A supplier that leases service machines to restaurants needs a human-shaped waiter robot that brings food to the tables on two trays held in its arms. Staff are short at peak hours, and guests like to be served by a figure. Staff load the trays and choose a table; the guest unloads and sends the robot home with a touch.

It must find its way without tape or tracks on the floor, among chair legs, table tops, bags and children's feet. It works indoors, meets spills and is wiped down daily. An emergency stop must be within reach of staff. The supplier's fitters repair it on site with hand tools, so the drives, battery and sensors must come out without breaking the painted body.

The maker is a small workshop for sheet metal and sheet plastics. It has no steel moulding tools and cannot laminate glass fibre.

| Need | Target or limit |
|---|---|
| Volume | 150 a year |
| Payload | 5 kg on each of two trays |
| Clear flat area of each tray | at least 310 x 220 mm |
| Dishes on the lower tray | up to 110 mm tall |
| Tray floors above the ground | 600 to 1,000 mm |
| Travel | 0.7 m/s on the level |
| Stop from full speed, level floor | within 0.4 m, all wheels down |
| Floor | ramps to 1:12, square edges to 5 mm |
| Parked, power off | holds on a 1:12 ramp, also wiped damp (grip 0.25) |
| Supply | 24 V, 100 W at most |
| Shift on one charge | 8 h |
| Height | 1,500 mm |
| Width and depth | at most 620 and 770 mm |
| Circle for turning on the spot | at most 1,050 mm |
| Empty mass | at most 55 kg |
| Existing chargers | 29.4 V, 3 A, three-pin GX16 plug |

---

**What the trays do to a narrow, tall body**

The trays hang in front, so food pitches the robot forward. The design mass is 45 kg, but a first sum of the pieces comes nearer 50, so I size for 60 kg loaded, or 589 N. I estimate the loaded mass centre at 450 mm up and 41 mm ahead of the drive axle.

A controlled stop at 0.8 m/s² takes 0.7²/(2 x 0.8) = 0.31 m. Down a 1:12 ramp gravity adds 0.8, so the wheels must stay down at 1.6 m/s².

**Where the wheels stand**

Two driven wheels on one axle turn the robot on the spot. With the axle under the body's middle, the lower tray's corners sweep a 475 mm radius. An axle 150 mm further back would ease pitching, but the corners would then sweep 616 mm, a 1,230 mm circle, which is too large.

The front support decides the stability. A 65 mm castor needs a swivel radius of 53 mm inside the hem and trails its contact 20 mm behind the swivel. A 75 mm omni wheel in a fixed fork needs 37.5 mm and has no trail, so it bears about 36 mm further forward. With the omni wheels 195 mm ahead of the axle, the weight gives 589 x 0.154 = 91 N m about their line, and the sprung drive tyres carry 49 of it. Braking lightens those tyres again, by 5.3 N m for each m/s², so the rear castors lift at (91 - 49)/(60 x 0.45 - 5.3) = 1.9 m/s². Front castors would bring that down to about 1.3, below the 1.6 needed. The rear keeps castors, and the 2.5 kg battery lies low at the back.

**Drive wheels that follow the floor**

Fixed drive wheels would lose contact at the foot of a ramp. Each unit therefore hangs in a 5 mm steel swing arm with 12 mm of wheel travel up and down. The spring has 2 mm wire and 11 coils, a rate of 1.07 N/mm, and is compressed 56 mm: 60 N. Its lever is 155 mm against the wheel's 100, which gives 93 N. The unit's own weight brings each tyre to about 125 N.

More preload would grip better but unload the castors: at 150 N a tyre they would lift at 1.5 m/s². Less would fail on a damp ramp: 110 N a tyre holds just the 49 N needed, with no margin. At 125 N the pair holds 49 N x 125/110 = 56 N, and the castors still lift only at 1.9 m/s², above the 1.6 needed. The pivot sits only 45 mm above the floor, so braking takes 0.45 of its force off the tyre.

Each wheel has a 60 W, 24 V motor with a 30:1 planetary gearbox.

- Torque: 0.19 N m x 30 x 0.85 = 4.8 N m, or 64 N at the 75 mm radius. The pair gives 128 N; a loaded climb needs 49 N for the slope and about 12 N for rolling.
- Speed: 0.7 m/s is 89 rpm at the wheel and 2,674 at the motor, which is rated for 3,000.
- Edge: a square 5 mm edge asks about 120 N of the front wheels. The motors peak at 195 N, and the tyres need a grip of 0.4.
- Bearings: the gearbox takes 500 N across its shaft, against about 155 N with the spring fully compressed, and about 465 N if a knock puts 200 N on the upper stop.
- Brake: spring-applied, 0.08 N m, and between 0.065 and 0.1 N m in any one. A brake of 0.5 N m would lock the wheels if power failed at full speed, and on a dry floor the tyres would then brake at about 2.3 m/s², above the 1.9 at which the castors lift. These slip first. The weakest pair holds 0.065 x 30 x 2/0.075 = 52 N, above the ramp's 49, and stops the loaded robot on the level in 0.7² x 60/(2 x 52) = 0.28 m. The strongest, with the gearbox's losses, brakes with 0.1 x 30 x 2/(0.85 x 0.075) = 94 N, below 60 kg x 1.6 m/s² = 96 N. If power fails while the loaded robot runs down a ramp at 0.3 m/s, the weakest pair has only 3 N over the slope; with the 12 N of rolling it stops in 0.3² x 60/(2 x 15) = 0.18 m. The slip is to be tested, on a ramp too.

**Carrying food past a thin waist**

The figure's waist is 198 mm wide. Load-bearing shells would put glued seams and creeping plastic under a constant load. Steel carries the trays instead, and the shells carry only themselves and small fittings.

A 40 x 40 x 4 mm S235 column stands on pillars between three laser-cut plates. Ten kilograms on the trays bend it with 29 N m, about 6 MPa through its bolt holes. It leans about 0.3 mm at the waist by itself; with the plates I expect nearer 1 mm. A ring in the skirt's top pilots on the column with 0.3 mm all round, so skirt and torso lean together.

A yoke on the column carries an S355 shoulder bar. Over its ends slide two bent 25 x 2 mm stainless tubes, one inside each arm. Each takes about 15 N m from the payload. Bolts in clearance holes would let the trays sag by their play, so an 8 mm dowel in reamed holes takes the torque: 15 N m over the 20.6 mm bar is about 730 N, or 15 MPa in shear. Posts on the tubes pass through the arm shells with 4 mm all round, filled with soft foam, and carry 2.5 mm stainless brackets for both trays.

**A body from formed sheet**

Steel moulds and glass fibre are excluded, and a skirt 554 mm wide is large for printing. I form ABS over cheap tools and trim it on a router: 4 mm for the skirt, 3 mm for torso and head, 2.5 mm for the arms. Each body splits into two halves that draw off their tools, with 1.5 degrees of draft at the seam; the scanner slot divides the skirt's front half again. Ribs of ABS sheet behind the seams align and back the joints, which are then filled and painted.

Skirt and base are drawn over raised tools, so that the inside is true for the ring, ribs and mounting tabs bonded there. The trays are formed ABS with a rolled rim. Brackets, cradle and tabs are laser-cut and bent; pillars, posts and hubs are turned. The visor's ledge and lug have angled seats and light tunnels for the camera, so they are printed in PA12.

**Seeing legs, table tops and feet**

One sensor height cannot see all three. A laser scanner looks through a slot 178 to 222 mm above the floor, over about 240 degrees, and maps legs and walls. Three range sensors in the slot's roof watch the floor ahead. A depth camera behind the infrared-passing visor looks from 6 degrees above level down over the trays. Nothing looks to the rear, so the robot never backs.

**Stopping, power and wiring**

The stop button feeds a safety relay, which at once commands the 0.8 m/s² ramp. That takes 0.9 s; after 1 s two relays cut motor power and the brakes close on standing wheels.

The 24 V, 15 Ah pack holds 360 Wh. An estimated mean of 40 W uses 320 Wh in a shift. The computer shuts down with a tenth of the charge left, kept for releasing the brakes, so only 324 Wh serve. A loaded start at 0.8 m/s² would need 60 N x 0.7 m/s = 42 W, about 65 W at 65% efficiency, plus 28 W standing load and 14 W to hold the brakes open: 107 W, just over the limit. The drivers therefore hold a level start to 0.5 m/s²: 42 N x 0.7 m/s = 29 W, about 45 W at 65%, or 87 W in all. On ramps the robot keeps to 0.3 m/s, where even a start needs only 109 N x 0.3 m/s = 33 W at the wheels, or about 92 W in all.

The harness climbs the column in clips to plugs at the yoke and neck. Motor cables have slack for the swing. Loops let the screen come out and the head lift far enough to reach their plugs. Motors, castors, sensors, relays, computer and screen are bought.

**Building it, and opening it again**

The chassis is built and wired bare, and its stop circuit is tested. The painted skirt then drops over the column and is bonded to eight tabs already screwed to the bottom plate. The upper body is finished separately, lowered on and held by two M8 bolts reached through the screen opening. Head, brackets and trays follow.

A drive unit drops out downward after one pin and one screw, once its three cables are unplugged behind the battery door. The scanner is changed from below, and the battery and fuses sit behind two rear doors. The skirt lifts off after its eight screws and its wires, once the upper body is off; the range sensors then unscrew from the slot's roof. The depth camera comes out with the head off, after two screws reached through the neck free the visor.

**Check against the brief**

| Target | Verdict |
|---|---|
| 150 a year | suits formed and laser-cut sheet; not costed |
| 5 kg per tray | column and shoulder dowels hold by calculation; trays and brackets to be tested |
| Clear tray area | met, 352 x 252 mm between screw heads |
| Dishes 110 mm tall | met, about 130 mm under the hands |
| Tray floors | met, 686 and 874 mm |
| 0.7 m/s | met at 24 V by calculation; to be tested near an empty pack |
| Stop within 0.4 m | 0.31 m plus reaction; to be tested |
| Ramps and edges | motors suffice; grip to be tested |
| Holding on a damp ramp | 49 N needed; the tyres hold 56 N and the brakes at least 52 N; to be tested |
| 24 V, 100 W | not shown: about 87 W at the end of a loaded level start at 0.5 m/s², and 92 W on a ramp, but on estimated efficiency and standing load; to be measured, and the drivers' limits lowered if it draws more |
| 8 h | not shown: 324 Wh for an estimated 320, and nothing for ageing; a larger pack or a lower mean load has to be worked out |
| Height, width, depth | met: 1,500, 554 and about 693 mm |
| Turning circle | met, 950 mm |
| 55 kg | 45 to 50 kg; to be weighed |
| Charger | plug fits, but it must bridge the third pin to minus to keep the drives off: the supplier has to confirm its wiring; the charging diode drops a few tenths of a volt, so the full charge is to be tested |
| Stop within reach | 966 mm up on the back: met from behind and beside; from ahead it lies 590 mm behind the lower tray's edge, so ask the supplier whether a second button is needed there |
| Spills, daily wiping | not shown: doors are sealed and tray screws bedded in silicone, but the slot's floor is open by 3 mm round the scanner and needs a lip or seal |

Weak spots, all still open:

- A side push of about 31 N at the shoulder lifts the empty robot's castor and omni wheel on that side, and I estimate that about 70 N topples it. Standing firm among guests is therefore missed. Castors and omni wheels must stand wider, with a skirt and base to suit, but inside the allowed 620 mm I estimate that they reach 190 mm out: 50 kg x 9.81 x 0.19/1.1 = 85 N, and a leaning guest can push harder. That width limit must be settled with the supplier, and the push tested.
- An edge that stops the front wheels dead would pitch a loaded robot hard; the range sensors scatter by a centimetre or more, and can miss one just over 5 mm. Fixed edges above 5 mm are barred on the map; from what height the sensors catch loose ones is to be tested.
- There is no bumper, so a soft touch against people is missed. In a turn the trays sweep outside the sensors' view, so the robot turns only where the map shows that circle clear; someone who steps into it goes unseen. A soft contact strip along both trays' fronts and the brackets' outer sides must trigger the quick stop, but only while the wheels turn, so that a guest can unload. Its hold on the rolled rims, its wiring and the turning speed that its give allows have to be worked out.
- With a flat battery the brakes stay shut until the charger is plugged in, so a stranded robot can't be rolled freely out of an aisle, only pushed against its brakes. Whether the brake release needs a small battery of its own is a question for the supplier.

The model below has neither the wider stance nor the contact strip, nor a lip or seal round the scanner. All three hold up its release, and so do the 8 h shift and the test with loose edges.

design.py (build123d, millimetres) builds the pieces and their assembly, and ends with product, the parts list, where each made piece names the folder of its shop programs. Its other words: bodies: what moves as one, the first standing still; joins: how the copies of a body hold; joints: a tree, each at 0 in the pose drawn; stops: copies that meet at the end of a range; couples: gears, screws, belts and cables; rolls: how it runs on the floor; springs: their two ends; cables: drawn only; order: each copy with the way it comes from, and how far; show: about six seconds of the product at work; along: threaded on before the wire is fixed; carries: the load of its use; yearly: how many are made in a year; spec: the ratings, loads, sizes and flows of such a product; drives: what moves each axis; tools: tool points with their payload; unit: two parts of one bought reducer or screw. Part 1 of 4:

FILE: design.py
import functools
import math
from bisect import bisect
from itertools import accumulate

from build123d import *


# ---------------------------------------------------------------- Sizes: shells
# Skirt, base and doors are drawn over raised tools, so that their inside is true for the ring, ribs, slot wall and tabs; the wall's scatter goes outward, where the seams are filled and sanded
SKIRT_WALL, BODY_WALL, ARM_WALL = 4, 3, 2.5
BOND, SEAM_BOND, RIB_BOND = 0.1, 0.19, 0.3  # bond lines: at a trimmed edge, on a formed face, and behind the skirt's long ribs
BODY_RIB, ARM_RIB = (15, 8), (10, 5)  # across the seam and deep: each rib is bonded into one half, and pilots and backs the other
DRAFT = 1.5  # at the seams
SEAM_Y = 5  # between front and back halves
ARM_X = 172  # middle of each arm, and the seam between its halves
HEM_Z = 30
SLOT_Z = (178, 222)  # floor and roof of the scanner slot
LEDGE_R = 15
WAIST_Z, WAIST_GAP = 905, 1.5  # the gap takes up the tolerance of the welded column
NECK_D, NECK_JOINT_Z, NECK_GAP = 104, 1218, 1

# Level rows: height, half width, depth to the front, depth to the back, fullness of the front and of the back (2 is an ellipse)
SKIRT_ROWS = [
    (10, 279, 257, 249, 3.4, 3.0),
    (60, 274, 255, 240, 3.4, 3.0),
    (200, 250, 243, 214, 3.2, 2.9),
    (400, 209, 201, 177, 3.0, 2.8),
    (600, 164, 144, 139, 2.8, 2.7),
    (780, 125, 94, 101, 2.8, 2.7),
    (865, 106, 75, 83, 2.8, 2.8),
    (905, 99, 71, 78, 2.8, 2.8),
    (945, 99, 71, 78, 2.8, 2.8),
]
TORSO_ROWS = [
    (885, 99, 71, 78, 2.8, 2.8),
    (907, 99, 71, 78, 2.8, 2.8),
    (925, 105, 88, 79, 2.8, 2.9),
    (955, 119, 120, 81, 2.8, 3.1),
    (990, 133, 143, 83, 2.8, 3.3),
    (1035, 143, 154, 84, 2.8, 3.5),
    (1080, 148, 140, 85, 2.7, 3.6),
    (1120, 152, 114, 83, 2.6, 3.5),
    (1148, 155, 93, 78, 2.4, 3.1),
    (1163, 154, 81, 72, 2.2, 2.7),
    (1171, 143, 74, 67, 2.1, 2.4),
    (1181, 106, 66, 62, 2.0, 2.1),
    (1190, 68, 58, 56, 2.0, 2.0),
    (1195, 56, 54, 53, 2.0, 2.0),
    (1203, 52, 52, 52, 2.0, 2.0),
    (1238, 52, 52, 52, 2.0, 2.0),
]
HEAD_ROWS = [
    (1198, 52, 52, 52, 2.0, 2.0),
    (1232, 52, 52, 52, 2.0, 2.0),
    (1241, 56, 58, 55, 2.0, 2.0),
    (1252, 71, 76, 67, 2.0, 2.0),
    (1275, 95, 100, 87, 2.0, 2.0),
    (1310, 116, 120, 105, 2.1, 2.0),
    (1365, 127, 130, 114, 2.1, 2.0),
    (1420, 118, 120, 105, 2.1, 2.0),
    (1460, 95, 96, 84, 2.0, 2.0),
    (1485, 62, 62, 55, 2.0, 2.0),
    (1497, 29, 29, 26, 2.0, 2.0),
    (1500, 5, 5, 5, 2.0, 2.0),
]
EAR_Z, EAR_R, EAR_RISE = 1374, 66, 32  # centre, radius where it fades into the head, height
# Each hand is a closed mitten under the tray
# Arm rows from shoulder to fingertips: y and z on the back outline, y and z on the front outline, depth outward, depth inward, fullness
ARM_ROWS = [
    (25, 1167, 17, 1167, 3, 5, 2.0),
    (42, 1164, 0, 1164, 13, 21, 2.2),
    (66, 1147, -21, 1147, 29, 34, 2.4),
    (81, 1110, -31, 1110, 39, 37, 2.4),
    (84, 1060, -27, 1060, 41, 36, 2.4),
    (83, 990, -15, 990, 40, 35, 2.3),
    (82, 935, -6, 935, 39, 34, 2.3),
    (81, 880, -4, 902, 39, 34, 2.3),
    (71, 833, -9, 884, 39, 34, 2.3),
    (38, 807, -20, 873, 38, 34, 2.3),
    (-15, 805, -40, 868, 36, 33, 2.3),
    (-80, 813, -82, 866, 31, 29, 2.3),
    (-135, 820, -135, 865, 27, 25, 2.3),
    (-185, 818, -185, 866, 36, 32, 2.5),
    (-238, 820, -238, 866, 38, 33, 2.5),
    (-263, 828, -263, 863, 28, 25, 2.4),
    (-275, 838, -275, 856, 13, 12, 2.1),
    (-278, 844, -278, 851, 4, 4, 2.0),
]
VISOR_W, VISOR_Z, VISOR_CORNER = 204, (1297, 1419), 16
VISOR_BOW = (13, 2, 8)  # of the sides, the top and the bottom
VISOR_T, VISOR_GAP = BODY_WALL, 0.6
EYE_PITCH, EYE_Z, EYE_D = 98, 1355, 22

def blend(rows, keys):
    """A function from 0..1 to a row, on curves through the rows that never overshoot them; keys are the columns that measure the way."""
    steps = [math.dist([a[k] for k in keys], [b[k] for k in keys]) for a, b in zip(rows, rows[1:])]
    run = [0, *accumulate(steps)]
    rates = [[(v - u) / h for u, v in zip(a, b)] for a, b, h in zip(rows, rows[1:], steps)]
    inner = [[3 * (g + h) / ((g + 2 * h) / p + (2 * g + h) / q) if p * q > 0 else 0 for p, q in zip(a, b)] for a, b, g, h in zip(rates, rates[1:], steps, steps[1:])]
    slopes = [rates[0], *inner, rates[-1]]

    def row(s):
        k = min(max(bisect(run, s * run[-1]) - 1, 0), len(steps) - 1)
        h = steps[k]
        t = (s * run[-1] - run[k]) / h
        return [(1 + 2 * t) * (1 - t) ** 2 * a + t * (1 - t) ** 2 * h * p + t * t * (3 - 2 * t) * b + t * t * (t - 1) * h * q for a, b, p, q in zip(rows[k], rows[k + 1], slopes[k], slopes[k + 1])]

    return row


def arch(turn, fullness):
    """Across (-1..1) and up (0..1) on a half section."""
    c, s = math.cos(turn * math.pi), math.sin(turn * math.pi)
    r = (abs(c) ** fullness + abs(s) ** fullness) ** (-1 / fullness)
    return r * c, r * s


class Skin:
    """Half of a sculpted body on one side of its seam. point(s, t) runs along the body with s and from seam to seam with t; pull points away from the seam."""

    def __init__(self, point, pull, sections, spots=20):
        self.point, self.pull, self.spots = point, Vector(pull), spots
        self.stations = [k / sections for k in (0, 0.4, *range(1, sections), sections - 0.4, sections)]  # closer at the ends
        self.middle = (point(0.5, 0) + point(0.5, 1)) / 2
        self.sense = 1
        self.sense = math.copysign(1, self.normal(0.5, 0.5).dot(self.pull))

    def normal(self, s, t, e=0.004):
        return (self.point(s + e, t) - self.point(s - e, t)).cross(self.point(s, t + e) - self.point(s, t - e)).normalized() * self.sense

    def at(self, s, t, inset=0):
        """A point of the skin, drawn in by the draft and inset from the outside."""
        point, out = self.point(s, t), self.normal(s, t)
        return point - out * inset - (out - self.pull * out.dot(self.pull)) * (point - self.middle).dot(self.pull) * math.tan(math.radians(DRAFT))

    @functools.cache
    def section(self, s, inset, past=0):
        """The arc at s from seam to seam, about the body's middle, and the corners that shut it."""
        points = [self.at(s, j / self.spots, inset) - self.middle for j in range(self.spots + 1)]
        a, b = points[0], points[-1]
        ways = [self.pull - self.normal(s, t) * math.tan(math.radians(DRAFT)) for t in (0, 1)]
        if s in (0, 1):  # the two ends are flat
            square = (b - a).cross(self.pull).normalized()
            points, ways = [p - square * (p - a).dot(square) for p in points], [w - square * w.dot(square) for w in ways]
        arc = Edge.make_spline(points, [ways[0] * (points[1] - a).length, -ways[1] * (points[-2] - b).length], parameters=list(range(self.spots + 1)), scale=False)
        return arc, [b, b - ways[1] * past, a - ways[0] * past, a] if past else [b, a]

    @functools.cache
    def solid(self, inset=0, past=0):
        """The loft, inset from the outside and running straight on past the seam."""
        sections = [self.section(s, inset, past) for s in self.stations]
        return Solid.make_loft([Wire([arc, *(Edge.make_line(p, q) for p, q in zip(corners, corners[1:]))]) for arc, corners in sections]).moved(Location(self.middle))

    def find(self, miss, s=0.5, t=0.5, inset=0):
        """s and t of the place where both numbers that miss(point) gives are zero."""
        for _ in range(30):
            (f, g), (fs, gs), (ft, gt) = (miss(self.at(s + a, t + b, inset)) for a, b in ((0, 0), (1e-4, 0), (0, 1e-4)))
            det = ((fs - f) * (gt - g) - (ft - f) * (gs - g)) * 1e4
            ds, dt = ((ft - f) * g - (gt - g) * f) / det, ((gs - g) * f - (fs - f) * g) / det
            s, t = s + max(-0.1, min(0.1, ds)), t + max(-0.1, min(0.1, dt))
            if abs(ds) + abs(dt) < 1e-7:
                break
        return s, t

    def seat(self, z, x=None, y=None, inset=0):
        """The tangent plane of an upright body at height z and at x (or at y, on its left side): its z points outward, its x is level."""
        s, t = self.find(lambda p: (p.X - x, p.Z - z)) if y is None else self.find(lambda p: (p.Y - y, p.Z - z), t=0.1)
        here = self.at(s, t, inset)
        out = (self.at(s + 0.001, t, inset) - here).cross(self.at(s, t + 0.001, inset) - here).normalized() * self.sense
        return Plane(here, Vector(0, 0, 1).cross(out), out)

    def level(self, z, inset=0, spots=24):
        """x and y along the section at height z, from the left seam to the right."""
        places = [self.find(lambda p: (p.Z - z, math.atan2(abs(p.Y - SEAM_Y), p.X) - math.pi * j / spots), t=j / spots, inset=inset) for j in range(1, spots)]
        return [(p.X, p.Y) for s, t in [(places[0][0], 0), *places, (places[-1][0], 1)] for p in [self.at(s, t, inset)]]

    def station(self, z):
        """s at which the seam of an upright body reaches height z."""
        return self.find(lambda p: (p.Z - z, p.Y - self.middle.Y), t=0)[0]

    def beside_seam(self, s, seam, away, inset):
        """The point at s that lies so far from seam 0 or 1."""
        near, far = seam, 0.5
        for _ in range(20):
            t = (near + far) / 2
            near, far = (t, far) if (self.at(s, t, inset) - self.middle).dot(self.pull) < away else (near, t)
        return self.at(s, t, inset)


def upright(rows, side, sections, spots=20, ears=False):
    """The front (side -1) or back (side 1) half of a body that is given by level rows."""
    row = blend(rows, (0, 1))

    def point(s, t):
        z, half, front, back, *full = row(s)
        across, up = arch(t, full[side > 0])
        x, y = half * across, (back if side > 0 else front) * up
        if ears and (r := math.hypot(y, z - EAR_Z) / EAR_R) < 1:
            x += math.copysign(EAR_RISE * (1 - r ** 2.8) ** 2, x)
        return Vector(x, SEAM_Y + side * (SEAM_BOND / 2 + y), z)

    return Skin(point, (0, side, 0), sections, spots)


def limb(side):
    """The outer (side 1) or inner (side -1) half of the left arm."""
    row = blend(ARM_ROWS, (0, 1, 2, 3))

    def point(s, t):
        y0, z0, y1, z1, outward, inward, full = row(s)
        across, up = arch(t, full)
        return Vector(ARM_X + side * (SEAM_BOND / 2 + (outward if side > 0 else inward) * up), (y0 + y1 + (y0 - y1) * across) / 2, (z0 + z1 + (z0 - z1) * across) / 2)

    return Skin(point, (side, 0, 0), 80, 12)


SIDES = (1, -1)  # the robot's left, then its right
CLEAR = {3: 3.4, 4: 4.5, 5: 5.5, 6: 6.6, 8: 9}  # clearance holes
PITCH = {3: 0.5, 4: 0.7, 5: 0.8, 6: 1, 8: 1.25}
TAP_DRILL = {3: 2.5, 4: 3.3, 5: 4.2, 6: 5, 8: 6.8}
FRONT, BACK = -1, 1
OUTER, INNER = 1, -1
SKIRT = {side: upright(SKIRT_ROWS, side, 44) for side in (FRONT, BACK)}
TORSO = {side: upright(TORSO_ROWS, side, 74) for side in (FRONT, BACK)}
HEAD = {side: upright(HEAD_ROWS, side, 56, 32, ears=True) for side in (FRONT, BACK)}
ARM = {side: limb(side) for side in (OUTER, INNER)}
UP = (Align.CENTER, Align.CENTER, Align.MIN)
DOWN = (Align.CENTER, Align.CENTER, Align.MAX)


def between(z0, z1):
    """All that lies between two heights."""
    return Solid.make_box(1000, 1000, z1 - z0, Plane((-500, -500, z0)))


def mirrored(part):
    with BuildPart() as other:
        add(mirror(part, Plane.YZ, mode=Mode.PRIVATE))
    return other.part


def both_sides(points):
    return [(s * p[0], *p[1:]) for s in SIDES for p in points]


def grid(centre, across, along):
    return [(centre[0] + i * across / 2, centre[1] + j * along / 2) for i in SIDES for j in SIDES]


def circle(centre, d, count, start=0):
    return [(centre[0] + d / 2 * math.cos(a), centre[1] + d / 2 * math.sin(a)) for k in range(count) for a in [math.radians(start + 360 * k / count)]]


def turned(profile):
    """A body of revolution about z from (radius, z) corners."""
    with BuildPart(mode=Mode.PRIVATE) as body:
        with BuildSketch(Plane.XZ):
            Polygon(*profile, align=None)
        revolve(axis=Axis.Z)
    return body.part


def drill_through(part, seats, d, reach=8, sink=0):
    """Holes square to a shell at the given seats, with a countersink of that diameter."""
    mouth = [(d / 2, (d - sink) / 2), (sink / 2 + 0.5, 0.5), (0, 0.5)] if sink else [(d / 2, reach), (0, reach)]
    drill = turned([(0, -reach), (d / 2, -reach), *mouth])
    with BuildPart() as drilled:
        add(part)
        with Locations(*seats):
            add(drill, rotation=(0, 0, 45), mode=Mode.SUBTRACT)
    return drilled.part


def blind_thread(size, deep):
    """Radius and depth along the wall of a blind tapped hole and its pilot, from the mouth to the drill's point."""
    pilot, bottom = TAP_DRILL[size] / 2, deep + 3 * PITCH[size]
    return [(size / 2, 0), (size / 2, deep), (pilot, deep), (pilot, bottom), (0, bottom + 0.6 * pilot)]


def arcs(points, flat=0.03):
    """An arc through every three points, or a line where the arc would rise by less than flat."""
    threes = [[Vector(p) for p in points[k:k + 3]] for k in range(0, len(points) - 2, 2)]
    return [Edge.make_line(a, c) if (b - a).cross((c - a).normalized()).length < flat else Edge.make_three_point_arc(a, b, c) for a, b, c in threes]


def seam_rib(body, inset, size, first, last, seam=0, spots=40):
    """A flat rib that lies against both halves of a body, inset from their outside, from one station along a seam to another."""
    (thick, deep), skin = size, body[1]
    outer, inner = [], []
    for k in range(spots + 1):
        s = first + (last - first) * k / spots
        out = skin.normal(s, seam, 0.02)
        point = min((half.beside_seam(s, seam, thick / 2, inset) for half in body.values()), key=out.dot)
        for edge, p in ((outer, point), (inner, point - out * deep)):
            edge.append(p - skin.pull * p.dot(skin.pull))
    with BuildPart() as rib:
        extrude(Face(Wire([*arcs(outer), Edge.make_line(outer[-1], inner[-1]), *arcs(inner[::-2]), Edge.make_line(inner[0], outer[0])])), thick / 2, dir=skin.pull, both=True)
    return rib.part


def upright_rib(body, inset, heights, spots):
    return seam_rib(body, inset, BODY_RIB, *(body[BACK].station(z) for z in heights), spots=spots)


# ---------------------------------------------------------------- Skirt and base
HATCH_W, HATCH_R, HATCH_GAP = 200, 3, 2.25
SEAL_T, SEAL_SUNK, SEAL_NICK = 3, 0.3, 0.6  # a sponge strip lines each opening, nicked so that it folds in the corners, and the door's edge squeezes it by a quarter
HATCH, BATTERY_DOOR = (390, 200), (162, 144)  # z of the middle and height: one opens on fuses, computer and main board, the other on battery and drivers
HATCH_SEATS = {(z, high): [SKIRT[BACK].seat(b, a) for a, b in grid((0, z), HATCH_W - 36, high - 22)] for z, high in (HATCH, BATTERY_DOOR)}
HATCH_TAB = (14, 44, 4, 8)  # width, length, thickness, screw from its end
POWER_SEAT, POWER_HOLE = SKIRT[BACK].seat(550, 0), 19.2
CHARGE_SEAT, CHARGE_HOLE = SKIRT[BACK].seat(262, 0), 16.2  # GX16 socket
SCANNER_Y, SCANNER_D, SCANNER_GAP = -135, 76, 3
SPEAKER_AT, SPEAKER_CUT, SPEAKER_PITCH = both_sides([(95, -60)]), 61, 53
SLOT_WALL_Z = 167  # the wall stands on the middle plate, and so sets the skirt's height
ROOF_T, LIP_R = 6, 5  # the roof's rounded edge is the slot's upper lip
ROOF_TOP = SLOT_Z[1] + ROOF_T
# Three range sensors hang in the roof, above the scanner's plane. They look out over the ledge, and see feet, bags and stair edges from 90 ahead of the hem
SENSOR_X, SENSOR_BACK, SENSOR_DIP = 170, 18, 30  # the outer two from the middle one, and from the lip to their middle
SENSOR, SENSOR_HANG, SENSOR_PITCH, SENSOR_PLAY = (24, 14, 12), 13, 34, 0.6  # width, depth and height over the roof; drop under it
SENSORS_AT = [Plane((s * SENSOR_X, seat.origin.Y, ROOF_TOP), (seat.x_dir.X, s * seat.x_dir.Y, 0), (0, 0, 1)).location * Pos(0, SENSOR_BACK) for s in (-1, 0, 1) for seat in [SKIRT[FRONT].seat(ROOF_TOP, abs(s) * SENSOR_X)]]
SENSOR_SCREWS = [tuple((at * Pos(s * SENSOR_PITCH / 2, 0)).position)[:2] for at in SENSORS_AT for s in SIDES]
COLUMN_Y, COLUMN_W, COLUMN_CORNER = 38, 40, 6
RING_T, RING_Z, RING_PLAY = 10, WAIST_Z - 5, 0.6
RING_WINDOW_X, RING_WINDOW, RING_VENT_Y, RING_VENT = 45, (28, 40, 6), -20, (110, 44, 15)  # for the cables with their plugs, and for warm air
BASE_RIB_Z, SKIRT_RIB_Z = (HEM_Z + 4, SLOT_Z[0] - LEDGE_R - 2), (ROOF_TOP + 4, RING_Z - 2)
FROM_FRONT = Plane.XZ  # sketches on it are drawn in x and z, and extrude toward the front


def hatch_opening(z, high, less=0):
    with BuildSketch(mode=Mode.PRIVATE) as outline:
        with Locations((0, z)):
            RectangleRounded(HATCH_W - 2 * less, high - 2 * less, HATCH_R - less)
    return outline.sketch.face()


def wall_of(skin, wall, z0=None, z1=None):
    """The wall of a formed half, trimmed between two heights."""
    with BuildPart() as half:
        add(skin.solid())
        add(skin.solid(wall, 1), mode=Mode.SUBTRACT)
        if z0:
            add(between(z0, z1), mode=Mode.INTERSECT)
    return half.part


def make_skirt_front():
    return wall_of(SKIRT[FRONT], SKIRT_WALL, ROOF_TOP + BOND, WAIST_Z)


def make_skirt_back():
    with BuildPart() as skirt:
        add(wall_of(SKIRT[BACK], SKIRT_WALL, HEM_Z, WAIST_Z))
        for door in (HATCH, BATTERY_DOOR):
            extrude(FROM_FRONT * hatch_opening(*door), 300, dir=(0, 1, 0), mode=Mode.SUBTRACT)
        for seat, d in ((POWER_SEAT, POWER_HOLE), (CHARGE_SEAT, CHARGE_HOLE)):
            with Locations(seat):
                Cylinder(d / 2, 16, mode=Mode.SUBTRACT)
    return skirt.part


def skirt_door(z, high):
    with BuildPart() as door:
        add(wall_of(SKIRT[BACK], SKIRT_WALL))
        extrude(FROM_FRONT * hatch_opening(z, high, HATCH_GAP), 300, dir=(0, 1, 0), mode=Mode.INTERSECT)
    return drill_through(door.part, HATCH_SEATS[z, high], CLEAR[4])


def make_hatch():
    return skirt_door(*HATCH)


def make_battery_door():
    return skirt_door(*BATTERY_DOOR)


def door_seal(z, high):
    with BuildPart() as seal:
        extrude(FROM_FRONT * hatch_opening(z, high, BOND / 2), 300, dir=(0, 1, 0))
        with BuildSketch(FROM_FRONT):
            with Locations((0, z)):
                Rectangle(HATCH_W - 2 * SEAL_T, high - 2 * SEAL_T)
                with GridLocations(HATCH_W - 2 * SEAL_T, high - 2 * SEAL_T, 2, 2):
                    Circle(SEAL_NICK)
        extrude(amount=-300, mode=Mode.SUBTRACT)
        add(SKIRT[BACK].solid(SEAL_SUNK), mode=Mode.INTERSECT)
        add(SKIRT[BACK].solid(SKIRT_WALL - BOND, 1), mode=Mode.SUBTRACT)
    return seal.part


def make_hatch_seal():
    return door_seal(*HATCH)


def make_battery_door_seal():
    return door_seal(*BATTERY_DOOR)


def base_body(inset=0, past=0):
    with BuildPart() as base:
        add(SKIRT[FRONT].solid(inset, past))
        add(between(0, SLOT_Z[0] - inset), mode=Mode.INTERSECT)
        fillet([e for e in base.faces().sort_by(Axis.Z)[-1].edges() if e.center().Y < SEAM_Y + past - 1], LEDGE_R - inset)
    return base.part


def make_base_front():
    with BuildPart() as base:
        add(base_body())
        add(base_body(SKIRT_WALL, 10), mode=Mode.SUBTRACT)
        add(between(HEM_Z, SLOT_Z[1]), mode=Mode.INTERSECT)
        with Locations((0, SCANNER_Y, SLOT_Z[0])):
            Cylinder(SCANNER_D / 2 + SCANNER_GAP, 3 * SKIRT_WALL, mode=Mode.SUBTRACT)
    return base.part


def arcs_through(points):
    """A face bounded by arcs through every three points, and shut by a line if they don't close."""
    return Face(Wire(arcs(points) + ([Edge.make_line(points[-1], points[0])] if math.dist(points[0], points[-1]) > 1 else [])))


def make_slot_roof():
    with BuildPart() as roof:
        with BuildSketch(Plane.XY.offset(SLOT_Z[1])):
            add(arcs_through(SKIRT[FRONT].level(ROOF_TOP)[::-1]))
            for at in SPEAKER_AT:
                with Locations(at):
                    Circle(SPEAKER_CUT / 2, mode=Mode.SUBTRACT)
                    with GridLocations(SPEAKER_PITCH, SPEAKER_PITCH, 2, 2):
                        Circle(CLEAR[3] / 2, mode=Mode.SUBTRACT)
            with Locations(*[Pos(0, 0, -ROOF_TOP) * at for at in SENSORS_AT]):
                RectangleRounded(SENSOR[0] + SENSOR_PLAY, SENSOR[1] + SENSOR_PLAY, SENSOR_PLAY, mode=Mode.SUBTRACT)
            with Locations(*SENSOR_SCREWS):
                Circle(CLEAR[3] / 2, mode=Mode.SUBTRACT)
        extrude(amount=ROOF_T, dir=(0, 0, 1))
        fillet(roof.faces().sort_by(Axis.Z)[0].outer_wire().edges().filter_by(GeomType.CIRCLE), LIP_R)
    return roof.part


def make_slot_wall():
    (low, _), (high, _) = (SKIRT[BACK].level(z, SKIRT_WALL + BOND)[0] for z in (SLOT_WALL_Z, ROOF_TOP))
    with BuildPart() as wall:
        with BuildSketch(FROM_FRONT.offset(-SEAM_Y)):
            Polygon((-low, SLOT_WALL_Z), (low, SLOT_WALL_Z), (high, ROOF_TOP), (-high, ROOF_TOP), align=None)
        extrude(amount=-SKIRT_WALL)
    return wall.part


def make_waist_ring():
    """A bulkhead in the top of the skirt. It pilots on the column, so that skirt and torso stay in line; the torso sits over it."""
    back, front = (SKIRT[side].level(WAIST_Z, SKIRT_WALL + BOND) for side in (BACK, FRONT))
    with BuildPart() as ring:
        with BuildSketch(Plane.XY.offset(RING_Z)):
            add(arcs_through(back + front[-2:0:-1] + back[:1]))
            with Locations((0, COLUMN_Y)):
                RectangleRounded(COLUMN_W + RING_PLAY, COLUMN_W + RING_PLAY, COLUMN_CORNER, mode=Mode.SUBTRACT)
                with GridLocations(2 * RING_WINDOW_X, 0, 2, 1):
                    RectangleRounded(*RING_WINDOW, mode=Mode.SUBTRACT)
            with Locations((0, RING_VENT_Y)):
                RectangleRounded(*RING_VENT, mode=Mode.SUBTRACT)
        extrude(amount=RING_T, dir=(0, 0, 1))
    return ring.part


def make_base_rib():
    return upright_rib(SKIRT, SKIRT_WALL + BOND, BASE_RIB_Z, 4)


def make_skirt_rib():
    return upright_rib(SKIRT, SKIRT_WALL + RIB_BOND, SKIRT_RIB_Z, 24)


def make_hatch_tab():
    width, length, t, end = HATCH_TAB
    with BuildPart() as tab:
        with BuildSketch():
            with Locations((0, length / 2 - end)):
                RectangleRounded(width, length, 3)
            Circle(4 / 2, mode=Mode.SUBTRACT)  # M4
        extrude(amount=-t)
    return tab.part


# ---------------------------------------------------------------- Torso, screen housing and arms
SHOULDER_Z = 1100
SUPPORT_D, SUPPORT_WALL, SUPPORT_R, FOREARM_Z, SUPPORT_END_Y = 25, 2, 50, 839, -242
SUPPORT_HOLE, SUPPORT_HOLE_Z = 40, SHOULDER_Z - 6
# Under full trays the front posts move 1.5 mm; they have 4 all round in the shell, so that the steel alone carries the trays
POST_D, POST_HOLE, POST_Y, POST_COLLAR_T = 14, 22, (-150, -222), 10
TORSO_RIB_Z = (RING_Z + RING_T + 4, 1145)  # above it the arms and the neck flange bridge the seam
ARM_BACK_RIB, ARM_FRONT_RIB = (0.04, 0.7), (0.04, 0.96)  # from and to, as parts of the way from shoulder to fingertips
ARM_CABLE_Z, ARM_CABLE_D, WRIST_CABLE = 1050, 8, (ARM_X + 18, -110, 822)
NECK_SCREW_RISE, NECK_SINK = 8.5, 7.2
POD_Y, POD_Z, POD_HALF, POD_R, POD_EDGE = (64, 112), (930, 1050, 1138), (80, 103, 100), 16, 7
POD_DRAFT, POD_SEAT = 3, 2.5  # the opening in the torso is so much larger than the housing's face
SCREEN_Z, SCREEN_CUT, SCREEN_PITCH, STRIP_T = 1064, (158, 108), (171, 100), 3
STOP_Z, STOP_HOLE = 966, 22.3  # 22 mm stop button
RELEASE_X = -52  # button that frees the brakes while it is held
POD_FACE = Plane((0, POD_Y[1], 0), (-1, 0, 0), (0, 1, 0))  # its y is the height


def neck_seats(body, z):
    """Three screws round the neck, under the scarf: one in the front half, two in the back."""
    front, back = (body[half].level(z, spots=6) for half in (FRONT, BACK))
    return [Plane((x, y, z), (0, 0, 1), (x, y - SEAM_Y, 0)) for x, y in (front[3], back[1], back[5])]


TORSO_SEATS, HEAD_SEATS = neck_seats(TORSO, NECK_JOINT_Z - NECK_SCREW_RISE), neck_seats(HEAD, NECK_JOINT_Z + NECK_SCREW_RISE)


def pod_outline(grow=0):
    (z0, z1, z2), (x0, x1, x2) = POD_Z, POD_HALF
    with BuildSketch(mode=Mode.PRIVATE) as outline:
        with BuildLine():
            for s in SIDES:
                ThreePointArc((s * x0, z0), (s * x1, z1), (s * x2, z2))
            Line((-x0, z0), (x0, z0))
            Line((-x2, z2), (x2, z2))
        make_face()
        fillet(outline.vertices(), POD_R)
        if grow:
            offset(amount=grow)
    return outline.sketch.face()


def pod_body(inset=0, past=0):
    with BuildPart() as pod:
        for depth in (inset, POD_Y[1] - POD_Y[0] + past):
            with BuildSketch(POD_FACE.offset(-depth)):
                add(pod_outline(depth * math.tan(math.radians(POD_DRAFT)) - inset))
        loft(ruled=True)
        fillet(pod.faces().sort_by(Axis.Y)[-1].edges(), POD_EDGE - inset)
    return pod.part


def make_screen_housing():
    with BuildPart() as pod:
        add(pod_body())
        add(pod_body(BODY_WALL, 1), mode=Mode.SUBTRACT)
        with BuildSketch(POD_FACE):
            with Locations((0, SCREEN_Z)):
                RectangleRounded(*SCREEN_CUT, 4)
                with GridLocations(*SCREEN_PITCH, 2, 2):
                    Circle(CLEAR[3] / 2)
            with Locations((0, STOP_Z)):
                Circle(STOP_HOLE / 2)
            with Locations((-RELEASE_X, STOP_Z)):
                Circle(POWER_HOLE / 2)
        extrude(amount=-BODY_WALL, mode=Mode.SUBTRACT)
    return pod.part


def make_screen_strip():
    with BuildPart() as strip:
        with BuildSketch():
            RectangleRounded(10, SCREEN_PITCH[1] + 12, 3)
            with GridLocations(0, SCREEN_PITCH[1], 1, 2):
                Circle(3 / 2, mode=Mode.SUBTRACT)  # M3
        extrude(amount=-STRIP_T)
    return strip.part


def make_torso_front():
    return drill_through(wall_of(TORSO[FRONT], BODY_WALL, WAIST_Z + WAIST_GAP, NECK_JOINT_Z - NECK_GAP / 2), TORSO_SEATS[:1], CLEAR[3], 4, NECK_SINK)


def make_torso_back():
    with BuildPart() as torso:
        add(wall_of(TORSO[BACK], BODY_WALL, WAIST_Z + WAIST_GAP, NECK_JOINT_Z - NECK_GAP / 2))
        extrude(POD_FACE * pod_outline(POD_SEAT), POD_Y[1], dir=(0, -1, 0), mode=Mode.SUBTRACT)
        with BuildSketch(Plane.YZ):
            for z, d in ((SUPPORT_HOLE_Z, SUPPORT_HOLE), (ARM_CABLE_Z, ARM_CABLE_D)):
                with Locations((COLUMN_Y, z)):
                    Circle(d / 2)
        extrude(amount=ARM_X, both=True, mode=Mode.SUBTRACT)
    return drill_through(torso.part, TORSO_SEATS[1:], CLEAR[3], 4, NECK_SINK)


def make_torso_rib():
    return upright_rib(TORSO, BODY_WALL + SEAM_BOND, TORSO_RIB_Z, 32)


@functools.cache
def make_left_arm_outer():
    with BuildPart() as arm:
        add(wall_of(ARM[OUTER], ARM_WALL))
        with BuildSketch(Plane.YZ.offset(ARM_X)):
            with Locations(*[(y, FOREARM_Z) for y in POST_Y]):
                Circle(POST_HOLE / 2)
        extrude(amount=60, mode=Mode.SUBTRACT)
        with Locations(WRIST_SEAT):
            Cylinder(ARM_CABLE_D / 2, 12, mode=Mode.SUBTRACT)
    return arm.part


def torso_body():
    """The whole torso, larger by a bond line."""
    return Solid.make_loft([Wire([half.section(s, -SEAM_BOND)[0] for half in TORSO.values()]) for s in TORSO[FRONT].stations]).moved(Location(TORSO[BACK].middle))


@functools.cache
def make_left_arm_inner():
    with BuildPart() as arm:
        add(wall_of(ARM[INNER], ARM_WALL))
        add(torso_body(), mode=Mode.SUBTRACT)  # trimmed to lie on the torso
    return arm.part


def make_right_arm_outer():
    return mirrored(make_left_arm_outer())


def make_right_arm_inner():
    return mirrored(make_left_arm_inner())


def make_arm_back_rib():
    return seam_rib(ARM, ARM_WALL + SEAM_BOND, ARM_RIB, *ARM_BACK_RIB, seam=0, spots=56)


def make_arm_front_rib():
    return seam_rib(ARM, ARM_WALL + SEAM_BOND, ARM_RIB, *ARM_FRONT_RIB, seam=1, spots=80)


def make_post_collar():
    """Soft foam: it centres the arm's shell on a post while the shoulder is bonded, and shuts the gap against crumbs."""
    with BuildPart() as collar:
        Cylinder(POST_HOLE / 2, POST_COLLAR_T, align=DOWN)
        Hole((POST_D + BOND) / 2)
    return collar.part


POST_EXITS = [ARM[OUTER].at(*ARM[OUTER].find(lambda p: (p.Y - y, p.Z - FOREARM_Z), 0.85)) for y in POST_Y]
WRIST_PLACE = ARM[OUTER].find(lambda p: (p.X - WRIST_CABLE[0], p.Y - WRIST_CABLE[1]), 0.75, 0.2)
WRIST_SEAT = Plane(ARM[OUTER].at(*WRIST_PLACE), z_dir=ARM[OUTER].normal(*WRIST_PLACE))

# ---------------------------------------------------------------- Head
EYE_SEATS = [HEAD[FRONT].seat(EYE_Z, s * EYE_PITCH / 2) for s in SIDES]
LENS_D, LENS_NOSE, LENS_BODY, LENS_POCKET, LENS_PITCH, LENS_THREAD = 36, 4.7, 12, (20, 4), 28, 7.5
HEAD_RIB_Z = (1240, 1499)
LEDGE_T, LEDGE_LAPS, LEDGE_Y = 2.5, (8, 6), -47  # the frame behind the visor: thickness, its laps on the head and on the visor, and its blunt rear edge
# A depth camera looks through the visor, from 6 degrees above the level to just over the trays' front edges: it sees table tops, guests and steps down
CAMERA, CAMERA_EARS, CAMERA_PITCH, CAMERA_PILOT, CAMERA_DIP = (44, 16, 12), (60, 2), 52, 2.3, 23
CAMERA_AT = Pos(0, -96, 1320) * Rot(90 + CAMERA_DIP, 0, 0)  # its back; z is the way that it looks
CAMERA_STAND, CAMERA_LEAD = (8, 26, 3, 30), (14, 9)  # thickness and drop of the upright, thickness and reach of the foot; window for the plug
# Emitter and lens each have a black tunnel right up to the visor, so that it throws no light back: through a foam barrier, and on through the foot of the visor's lug
OPTICS_PITCH, BARRIER, BARRIER_SQUEEZE, TUNNEL = 19, (36, CAMERA[1], 3), 0.9, (12, 9, 2)
HOOD_AT = CAMERA_AT * Pos(0, 0, CAMERA[2] + BARRIER[2] - BARRIER_SQUEEZE)  # where the lug presses on the barrier
# With the head off, a driver reaches up through the neck to two screws in the top of the stand; undone, they free the visor with its eyes, and bare the camera
VISOR_SEAT = Pos(0, -100, 1348) * Rot(225, 0, 0)  # where the visor's lug lies on the stand; z points down the neck, and y forward
VISOR_SCREWS_AT = [VISOR_SEAT * Pos(s * 9, 0) for s in SIDES]
LUG_W, LUG_SEAT, LUG_TOP, SEAT_T, SEAT_BORE, INSERT_HOLE = 36, 8, 1400, 5, 9, (5, 10)  # half the seat's length; the stand under each screw's head, and the room for that head
SCARF_T = 1.5
# Scarf rows: height, half width, half length, shift to the front
COLLAR_ROWS = [(1192, 61.5, 61.5, 0), (1204, 61, 61, 0), (1211, 59, 59, 0), (1218, 59, 59, 0), (1224, 56, 56, 0), (1228, 53.5, 53.5, 0), (1232, 53.5, 53.5, 0)]
DRAPE_ROWS = [(0, 69, 74, 11), (6, 67, 72, 8), (12, 65, 70, 6), (18, 64, 68, 3), (24, 63, 66, 0)]
DRAPE_AT = Pos(0, SEAM_Y, 1198) * Rot(15, 0, 0)


def visor_outline(grow=0):
    (low, high), (side, top, bottom), edge = VISOR_Z, VISOR_BOW, VISOR_W / 2 - VISOR_BOW[0]
    with BuildSketch(mode=Mode.PRIVATE) as outline:
        with BuildLine():
            for s in SIDES:
                ThreePointArc((s * edge, low), (s * (edge + side), (low + high) / 2), (s * edge, high))
            ThreePointArc((-edge, high), (0, high + top), (edge, high))
            ThreePointArc((-edge, low), (0, low - bottom), (edge, low))
        make_face()
        fillet(outline.vertices(), VISOR_CORNER)
        if grow:
            offset(amount=grow)
    return outline.sketch.face()


def make_head_front():
    with BuildPart() as head:
        add(wall_of(HEAD[FRONT], BODY_WALL, NECK_JOINT_Z + NECK_GAP / 2, 1600))
        extrude(FROM_FRONT * visor_outline(VISOR_GAP), 200, dir=(0, -1, 0), mode=Mode.SUBTRACT)
    return drill_through(head.part, HEAD_SEATS[:1], CLEAR[3], 4, NECK_SINK)


def make_head_back():
    return drill_through(wall_of(HEAD[BACK], BODY_WALL, NECK_JOINT_Z + NECK_GAP / 2, 1600), HEAD_SEATS[1:], CLEAR[3], 4, NECK_SINK)


def make_visor():
    with BuildPart() as visor:
        extrude(FROM_FRONT * visor_outline(), 200, dir=(0, -1, 0))
        add(HEAD[FRONT].solid(), mode=Mode.INTERSECT)
        add(HEAD[FRONT].solid(VISOR_T, 1), mode=Mode.SUBTRACT)
    return drill_through(visor.part, EYE_SEATS, EYE_D)


def make_head_rib():
    return upright_rib(HEAD, BODY_WALL + SEAM_BOND, HEAD_RIB_Z, 64)


def side_view(*points):
    return [(p.position.Y, p.position.Z) for p in points]


def make_visor_ledge():
    """Bonded inside the head: the visor beds on it, and its stand carries the depth camera and holds the visor."""
    (on_head, on_visor), (thick, drop, foot, reach), wide, half = LEDGE_LAPS, CAMERA_STAND, CAMERA_EARS[0], CAMERA[1] / 2
    with BuildPart() as ledge:
        extrude(FROM_FRONT.offset(-LEDGE_Y) * visor_outline(on_head), 200, dir=(0, -1, 0))
        extrude(FROM_FRONT * visor_outline(-on_visor), 200, dir=(0, -1, 0), mode=Mode.SUBTRACT)
        add(HEAD[FRONT].solid(BODY_WALL + LEDGE_T, 1), mode=Mode.SUBTRACT)
        with BuildSketch(Plane(CAMERA_AT * Plane.YZ.location)):
            Polygon((half, 0), (half, -thick), (-drop, -thick), (-drop, reach), (foot - drop, reach), (foot - drop, 0), align=None)
        extrude(amount=wide / 2, both=True)
        with BuildSketch(Plane.YZ):
            Polygon(*side_view(CAMERA_AT * Pos(0, half, 0), CAMERA_AT * Pos(0, half, -thick), VISOR_SEAT * Pos(0, -LUG_SEAT, SEAT_T), VISOR_SEAT * Pos(0, -LUG_SEAT), VISOR_SEAT * Pos(0, LUG_SEAT)), align=None)
        extrude(amount=LUG_W / 2, both=True)
        with Locations(*VISOR_SCREWS_AT):
            Cylinder(CLEAR[4] / 2, SEAT_T, align=UP, mode=Mode.SUBTRACT)
            with Locations((0, 0, SEAT_T)):
                Cylinder(SEAT_BORE / 2, drop, align=UP, mode=Mode.SUBTRACT)
        with Locations(CAMERA_AT):
            Box(*CAMERA_LEAD, thick, align=DOWN, mode=Mode.SUBTRACT)
            with GridLocations(CAMERA_PITCH, 0, 2, 1):
                Cylinder(CAMERA_PILOT / 2, thick, align=DOWN, mode=Mode.SUBTRACT)
        add(HEAD[FRONT].solid(BODY_WALL + SEAM_BOND), mode=Mode.INTERSECT)
    return ledge.part


def make_visor_lug():
    """It is screwed to the stand first, and the visor is bonded to it with black adhesive while it lies on the ledge."""
    half = BARRIER[1] / 2
    hood = side_view(HOOD_AT * Pos(0, -half, LUG_W), HOOD_AT * Pos(0, -half), HOOD_AT * Pos(0, half))
    seat = side_view(*[VISOR_SEAT * Pos(0, s * LUG_SEAT) for s in SIDES])
    seat_y = seat[0][0]
    with BuildPart() as lug:
        with BuildSketch(Plane.YZ):
            Polygon(*hood, *seat, (seat_y - LUG_SEAT, LUG_TOP), (seat_y - LUG_W, LUG_TOP), align=None)
        extrude(amount=LUG_W / 2, both=True)
        with BuildSketch(Plane(HOOD_AT)):
            with GridLocations(OPTICS_PITCH, 0, 2, 1):
                RectangleRounded(*TUNNEL)
        extrude(amount=LUG_W, mode=Mode.SUBTRACT)
        with Locations(*VISOR_SCREWS_AT):
            Cylinder(INSERT_HOLE[0] / 2, INSERT_HOLE[1], align=DOWN, mode=Mode.SUBTRACT)
        add(HEAD[FRONT].solid(VISOR_T + SEAM_BOND), mode=Mode.INTERSECT)
    return lug.part


def make_light_barrier():
    with BuildPart() as barrier:
        with BuildSketch():
            RectangleRounded(*BARRIER[:2], 3)
            with GridLocations(OPTICS_PITCH, 0, 2, 1):
                RectangleRounded(*TUNNEL, mode=Mode.SUBTRACT)
        extrude(amount=BARRIER[2])
    return barrier.part


def make_eye_lens():
    nose, back = EYE_D / 2 - 0.05, -LENS_NOSE - LENS_BODY
    with BuildPart() as lens:
        add(turned([(0, 0), (nose - 0.5, 0), (nose, -0.5), (nose, -LENS_NOSE), (LENS_D / 2, -LENS_NOSE), (LENS_D / 2, back), (LENS_POCKET[0] / 2, back), (LENS_POCKET[0] / 2, back + LENS_POCKET[1]), (0, back + LENS_POCKET[1])]))
        with Locations((0, 0, back)):
            with GridLocations(LENS_PITCH, 0, 2, 1):
                add(turned([(0, 0), *blind_thread(3, LENS_THREAD)]), mode=Mode.SUBTRACT)
    return lens.part


def cloth_body(rows, inset=0, past=0):
    rows = [(rows[0][0] - past, *rows[0][1:]), *rows, (rows[-1][0] + past, *rows[-1][1:])] if past else rows
    return Solid.make_loft([Wire([Edge.make_ellipse(b - inset, a - inset + 0.01 * (a == b) * -1, Plane((0, -shift, z), (0, 1, 0), (0, 0, 1)))]) for z, a, b, shift in rows], ruled=True)


def cloth_turn(rows):
    with BuildPart() as turn:
        add(cloth_body(rows))
        add(cloth_body(rows, SCARF_T, 1), mode=Mode.SUBTRACT)
    return turn.part


def make_scarf_collar():
    return cloth_turn(COLLAR_ROWS)


def make_scarf_drape():
    return cloth_turn(DRAPE_ROWS)


# ---------------------------------------------------------------- Trays and side brackets
TRAY_W, TRAY_L, TRAY_H, TRAY_T = 436, 320, 22, 3
TRAY_CORNER, TRAY_LEAN, TRAY_FILLET, TRAY_BORDER = 56, 25, 4, 30  # inside the border the floor is flat
TRAY_ROLL, TRAY_CREST = 11, 7  # the rolled rim: its radius, and from its crest to the edge
UPPER_TRAY, LOWER_TRAY = (-236, 871), (-282, 683)  # y of the middle, z of the underside; they stand 9 and 11 clear of the skirt
UPPER_SCREWS, LOWER_SCREWS = [(143, -110), (180, -290)], [(182, -166), (186, -335)]  # x and y on the left
BRACKET_X, BRACKET_T = 221, 2.5  # inner face
# The side plate's back edge from top to foot, then its front edge from foot to top
BRACKET_EDGE = [(-80, 875), (-80, 852), (-112, 815), (-130, 720), (-118, 702), (-118, 679), (-348, 679), (-348, 698), (-285, 716), (-250, 815), (-266, 850), (-266, 875)]
BRACKET_SECTION = [(x, z - BRACKET_T / 2) for x, z in ((UPPER_SCREWS[0][0] - 12, UPPER_TRAY[1]), (BRACKET_X + BRACKET_T / 2, UPPER_TRAY[1]), (BRACKET_X + BRACKET_T / 2, LOWER_TRAY[1]), (LOWER_SCREWS[0][0] - 12, LOWER_TRAY[1]))]
BOX_AT, BOX_SIDE, BOX_DEEP, BOX_PITCH, BOX_CABLE_D = (-184, 788), 80, 26, 60, 10


def tray_line(depth, run_on=0):
    """The section from the flat floor out over the rim, so far under the tray's upper face; x = 0 is the edge."""
    lean, r, foot = math.radians(TRAY_LEAN), TRAY_ROLL - depth, TRAY_FILLET + depth
    roll, way = Vector(-TRAY_CREST, TRAY_H - TRAY_ROLL), Vector(-math.cos(lean), math.sin(lean))
    knee_z = TRAY_T + TRAY_FILLET
    knee = Vector(roll.X + (TRAY_ROLL + TRAY_FILLET - (knee_z - roll.Y) * way.Y) / way.X, knee_z)
    start, end = knee - (0, foot), roll + (TRAY_CREST + run_on, math.sqrt(r * r - (TRAY_CREST + run_on) ** 2))
    return [Edge.make_line((-TRAY_BORDER, start.Y), start), Edge.make_tangent_arc(start, (1, 0), knee - way * foot),
            Edge.make_line(knee - way * foot, roll + way * r), Edge.make_three_point_arc(roll + way * r, roll + (0, r), end)]


def tray_body(section, floor):
    """A section swept round the floor, which lies between two heights."""
    with BuildPart() as body:
        with BuildSketch(Plane.XY.offset(floor[0])) as flat:
            RectangleRounded(TRAY_W - 2 * TRAY_BORDER, TRAY_L - 2 * TRAY_BORDER, TRAY_CORNER - TRAY_BORDER)
        extrude(amount=floor[1] - floor[0])
        sweep(FROM_FRONT * Pos(TRAY_W / 2, 0) * section, flat.sketch.wire())
    return body.part


def tray(y, screws):
    top, under = tray_line(0), tray_line(TRAY_T)
    section = Face(Wire([*top, *under, Edge.make_line(top[0] @ 0, under[0] @ 0), Edge.make_line(top[-1] @ 1, under[-1] @ 1)]))
    with BuildPart() as tray:
        add(tray_body(section, (0, TRAY_T)))
        with Locations(*[(x, b - y) for x, b in both_sides(screws)]):
            Cylinder(CLEAR[4] / 2, 3 * TRAY_T, mode=Mode.SUBTRACT)
    return tray.part


def make_upper_tray():
    return tray(UPPER_TRAY[0], UPPER_SCREWS)


def make_lower_tray():
    return tray(LOWER_TRAY[0], LOWER_SCREWS)


def bent(points, t):
    """The section of a sheet t thick along a centre line, with an inside radius of t in each bend."""
    with BuildSketch(mode=Mode.PRIVATE) as section:
        with BuildLine():
            FilletPolyline(*points, radius=1.5 * t)
        trace(line_width=t)
    return section.sketch.face()


def rounded(points, r):
    with BuildSketch(mode=Mode.PRIVATE) as outline:
        Polygon(*points, align=None)
        fillet(outline.vertices(), r)
    return outline.sketch.face()


@functools.cache
def make_left_bracket():
    (x, top), (_, foot), (top_front, _), (front_x, front_y) = *BRACKET_SECTION[1:3], BRACKET_EDGE[-1], UPPER_SCREWS[1]
    with BuildPart() as bracket:
        extrude(FROM_FRONT * bent(BRACKET_SECTION, BRACKET_T), 400, dir=(0, -1, 0))
        with BuildSketch(Plane.YZ) as side:
            Polygon(*BRACKET_EDGE, align=None)
            fillet([v for v in side.vertices() if foot < v.Y < top], 8)
        extrude(amount=2 * x, mode=Mode.INTERSECT)
        fillet([e for e in bracket.edges().filter_by(Axis.Z) if e.center().X < BRACKET_X - 10], 6)  # the flanges' free corners
        with BuildSketch(Plane.XY.offset(top - BRACKET_T / 2)) as tongue:  # reaches forward to the tray's front screw
            with Locations((front_x, top_front)):
                Rectangle(40, top_front - front_y + 12, align=(Align.CENTER, Align.MAX))
            fillet(tongue.vertices().group_by(Axis.Y)[0], 10)
        extrude(amount=BRACKET_T)
        for z, screws in ((top, UPPER_SCREWS), (foot, LOWER_SCREWS)):
            with Locations(*[(*at, z) for at in screws]):
                Cylinder(CLEAR[4] / 2, 2 * BRACKET_T, mode=Mode.SUBTRACT)
        with BuildSketch(Plane.YZ.offset(BRACKET_X)):
            with Locations(*[(y, FOREARM_Z) for y in POST_Y]):  # screws into the hand posts
                Circle(CLEAR[6] / 2)
            with Locations(BOX_AT):
                Circle(BOX_CABLE_D / 2)
                with GridLocations(BOX_PITCH, 0, 2, 1):
                    Circle(CLEAR[4] / 2)
        extrude(amount=BRACKET_T, mode=Mode.SUBTRACT)
    return bracket.part


def make_right_bracket():
    return mirrored(make_left_bracket())


# ---------------------------------------------------------------- Chassis: three plates on pillars
BOTTOM_T, PLATE_T, PLATE_CORNER, PILLAR_D, PILLAR_THREAD = 6, 4, 20, 16, 15
BOTTOM_Z = 85  # underside of the bottom plate, on the castors
FLOOR, MIDDLE = BOTTOM_Z + BOTTOM_T, SLOT_WALL_Z  # upper faces
MIDDLE_Z = MIDDLE - PLATE_T
PILLAR_L = MIDDLE_Z - FLOOR
TOP_Z = MIDDLE + PILLAR_L
TOP = TOP_Z + PLATE_T
BOTTOM_EDGE = [(145, -230), (205, -198), (252, -122), (252, 112), (205, 184), (130, 220)]
WHEEL_BAY, MOTOR_BAY = (145, 168), (46, 84)  # inner x and length: both are open to the side, so that each drive unit drops out downward
DECK_W, TOP_Y, TOP_CORNERS = 370, (12, 170), (8, 36)

MIDDLE_EDGE = [(50, -192), (122, -148), (DECK_W / 2, -10), (DECK_W / 2, 128)]
# The column's foot is bolted straight into the upper pillars, and four lower ones stand beside them, so that no plate spans under it
FOOT_Y, FOOT_PITCH, TOWER_W = 67, (100, 90), 60
UPPER_PILLARS = grid((0, FOOT_Y), *FOOT_PITCH)
LOWER_PILLARS = grid((0, FOOT_Y), TOWER_W, FOOT_PITCH[1]) + both_sides([(110, -135), (172, 100)])
# The front stands on two omni wheels: they need no room to swivel and have no trail, so they bear 40 further forward than castors could. They climb a square edge of 6 mm with full trays
# So loaded, the robot stands to a tilt of 19 degrees forward and 18 sideways. Its rear castors would lift at 1.9 m/s2; a quick stop asks 0.8, and 1.6 down a 1:12 ramp
CASTORS, CASTOR_PITCH = both_sides([(175, 150)]), 48
OMNIS, OMNI_PITCH = both_sides([(135, -195)]), (66, 26)
CASTOR_SCREWS = [p for at in CASTORS for p in grid(at, CASTOR_PITCH, CASTOR_PITCH)]
OMNI_SCREWS = [p for at in OMNIS for p in grid(at, *OMNI_PITCH)]
MIDDLE_GROMMETS, TOP_GROMMETS, GROMMET_D = [(0, FOOT_Y)], both_sides([(78, 152)]), 25

# Drive units and their suspension
WHEEL_D, WHEEL_W, TRACK = 150, 40, 440
GEAR_FACE_X, GEAR_PILOT, GEAR_PCD, GEAR_SHAFT, RATIO = 192, 50, 70, 14, 30  # 60 mm gearbox flange
DRIVE = {s: Plane((s * GEAR_FACE_X, 0, WHEEL_D / 2), (0, 0, 1), (s, 0, 0)).location for s in SIDES}  # z runs out along the axle, x points up
GEAR_SCREWS = circle((0, 0), GEAR_PCD, 4, 45)
# The pivot lies low, so that a braking force takes only 0.45 of itself off the tyre; the wheel rises and drops 12 mm
PIVOT_Y, PIVOT_Z, PIVOT_D, BUSH_HOLE, SWING = -100, 45, 10, 12, 7
TUBE_D, TUBE_HOLE, TUBE_X = 18, 18.2, (126, 202)
SWING_T, SEAT_X, SEAT_Y, SEAT_Z = 5, 150, (39, 73), 76  # the spring's seat is bent inward from the cheek
CHEEK_Z, NOSE = (40, 110), 15  # the cheek's foot and top at the gearbox, and its rim round the pivot
CHEEK_EDGE = [(PIVOT_Y - NOSE, PIVOT_Z - NOSE), (PIVOT_Y + NOSE, PIVOT_Z - NOSE), (-40, CHEEK_Z[0]), (SEAT_Y[1], CHEEK_Z[0]), (SEAT_Y[1], SEAT_Z - 2 * SWING_T),
              (SEAT_Y[0] - SWING_T, SEAT_Z - 2 * SWING_T), (SEAT_Y[0] - SWING_T, CHEEK_Z[1]), (-34, CHEEK_Z[1]), (PIVOT_Y + NOSE / 3, PIVOT_Z + NOSE), (PIVOT_Y - NOSE, PIVOT_Z + NOSE)]
SWING_SECTION = [(SEAT_X, SEAT_Z - SWING_T / 2), (GEAR_FACE_X + SWING_T / 2, SEAT_Z - SWING_T / 2), (GEAR_FACE_X + SWING_T / 2, CHEEK_Z[0])]
FORK_X, FORK_T, FORK_L, FORK_H, FORK_PITCH = sum(TUBE_X) / 2, 4, 28, 53, 48
FORK_GAP = TUBE_X[1] - TUBE_X[0] + 3  # room for two bush flanges and 1 of play
FORK_SECTION = [(s * (FORK_GAP + FORK_T) / 2, z) for s, z in ((-1, FORK_H), (-1, FORK_T / 2), (1, FORK_T / 2), (1, FORK_H))]
FORK_SCREWS = both_sides([(FORK_X + s * FORK_PITCH / 2, PIVOT_Y) for s in SIDES])
PIN_HEAD, PIN_GRIP, PIN_GROOVE, PIN_TIP = (16, 3), FORK_GAP + 2 * FORK_T + 0.6, (8, 1.1), 3  # groove for DIN 6799 8
POST_AT, STEP_D, GUIDE_D, GUIDE_SLOT = (168, 55), 20, 12, (22, 14, 1.2)  # the slot's length, width and shift to the rear
DROOP_Z, DROOP_T, BUMP_Z, BUMP_T, END_WASHER_T = 51, 3, 96, 6, 1.5  # faces that the seat meets at each end of its swing, and the rubber behind them
POST_Z = DROOP_Z - DROOP_T
POST_L, GUIDE_L = MIDDLE_Z - POST_Z, BUMP_Z + BUMP_T - POST_Z
# Each tyre presses with 125 N, and with 105 N at the foot of a 1:12 ramp: both hold the loaded robot on that ramp down to a grip of 0.25. On ramps it keeps to 0.3 m/s
SPRING_D, SPRING_WIRE, SPRING_COILS, SPRING_FREE, SPRING_L = 26, 2, 11, 143, MIDDLE_Z - SEAT_Z
# The hub sits on the gearbox's shaft, whose own bearings carry the wheel; z is measured from the gearbox's face
HUB_Z, WHEEL_FACE, HUB_END = 7, 30, 36
HUB_D, HUB_FLANGE, HUB_SPIGOT, HUB_WASHER, WHEEL_PCD = 28, (60, 6), 30, (20, 2), 48
WHEEL_SCREWS = circle((0, 0), WHEEL_PCD, 4)
KEYWAY = (5, 9.3)  # DIN 6885, width and height from the axis

# Places of the electrics
BATTERY, BATTERY_Y, PAD, PAD_SQUEEZE, PAD_PITCH = (170, 76, 72), 174, (130, 30, 3), 1, 40  # as far back as it fits, against the weight on the trays
CRADLE_T, CRADLE_L, CRADLE_LIP, STRAP_W, STRAP_L, STRAP_PITCH = 2, 140, 18, 30, 218, 200
CRADLE_SECTION = [(s * (BATTERY[1] + 1 + CRADLE_T) / 2, z) for s, z in ((-1, CRADLE_LIP), (-1, CRADLE_T / 2), (1, CRADLE_T / 2), (1, CRADLE_LIP))]
STRAP_H = BATTERY[2] + 2 * PAD[2] - PAD_SQUEEZE
STRAP_HALF = [(STRAP_L / 2, CRADLE_T / 2), ((BATTERY[0] + 1 + CRADLE_T) / 2, CRADLE_T / 2), ((BATTERY[0] + 1 + CRADLE_T) / 2, STRAP_H + CRADLE_T / 2)]
STRAP_SECTION = [(-x, z) for x, z in STRAP_HALF] + STRAP_HALF[::-1]
STRAP_SCREWS = both_sides([(STRAP_PITCH / 2, BATTERY_Y)])
SCANNER_PLATE, SCANNER_WELL, SCANNER_WINDOW, SCANNER_PCD, SCANNER_LEAD_D, SHIM_T = (110, 3), 80, 116, 56, 16, 0.8  # the scanner is levelled and changed from below
SCANNER_SCREWS, SHIM_SCREWS = circle((0, 0), SCANNER_PCD, 4, 45), circle((0, 0), 96, 3, 90)
DRIVER_AT, DRIVER_PITCH = (102, 67), 104  # its sockets face the battery door
CONVERTER_AT, CONVERTER_PITCH = (126, 152), 54
AMPLIFIER_AT, AMPLIFIER_PITCH = (0, 152), 80
DRIVER_SCREWS = both_sides([(DRIVER_AT[0], DRIVER_AT[1] + s * DRIVER_PITCH / 2) for s in SIDES])
CONVERTER_SCREWS = both_sides([(CONVERTER_AT[0] + s * CONVERTER_PITCH / 2, CONVERTER_AT[1]) for s in SIDES])
AMPLIFIER_SCREWS = both_sides([(AMPLIFIER_PITCH / 2, AMPLIFIER_AT[1])])
COMPUTER_AT, COMPUTER_PITCH = (120, 74), (80, 106)
BOARD_AT, BOARD, BOARD_CORNER, BOARD_T, BOARD_PITCH, BOARD_HOLE = (-120, 76), (100, 80), 3, 1.6, (90, 70), 3.2
COMPUTER_MOUNTS, BOARD_STANDOFFS = grid(COMPUTER_AT, *COMPUTER_PITCH), grid(BOARD_AT, *BOARD_PITCH)

# Column and yoke
# The yoke carries torso, arms, head and trays, and sits on the column's end. With the screen out and its two bolts undone it lifts off, and then the skirt does
FOOT, FOOT_T = (120, 110), 8
BAR_D, BAR_L, BAR_HOLE, BAR_PLAY, BAR_BOLTS, BOLT_HOLE, STUB_X = 22, 152, 22.2, 0.4, (42, 66), 8.4, 30
DOWEL_X, DOWEL_D, DOWEL_L = sum(BAR_BOLTS) / 2, 8, 28  # an m6 dowel in reamed holes takes the trays' torque without play; the cross bolts only draw the tube onto the bar
COLLAR_GAP = 0.5  # between the bar's collar and each tube's end, so that the dowel alone places the tube
COLLAR_X = STUB_X - COLLAR_GAP
COLUMN_WALL, COLUMN_Z = 4, (TOP + FOOT_T, SHOULDER_Z - BAR_D / 2)
YOKE_T, YOKE_GAP, YOKE_Z, YOKE_BOLTS_Z, WELD_NUT_HOLE = 4, COLUMN_W + 1, (1005, 1164), (1025, 1070), 10.5  # for M8 weld nuts to DIN 929
YOKE_Y, YOKE_X = COLUMN_Y - COLUMN_W / 2 - YOKE_T, YOKE_GAP / 2 + YOKE_T  # its outer faces
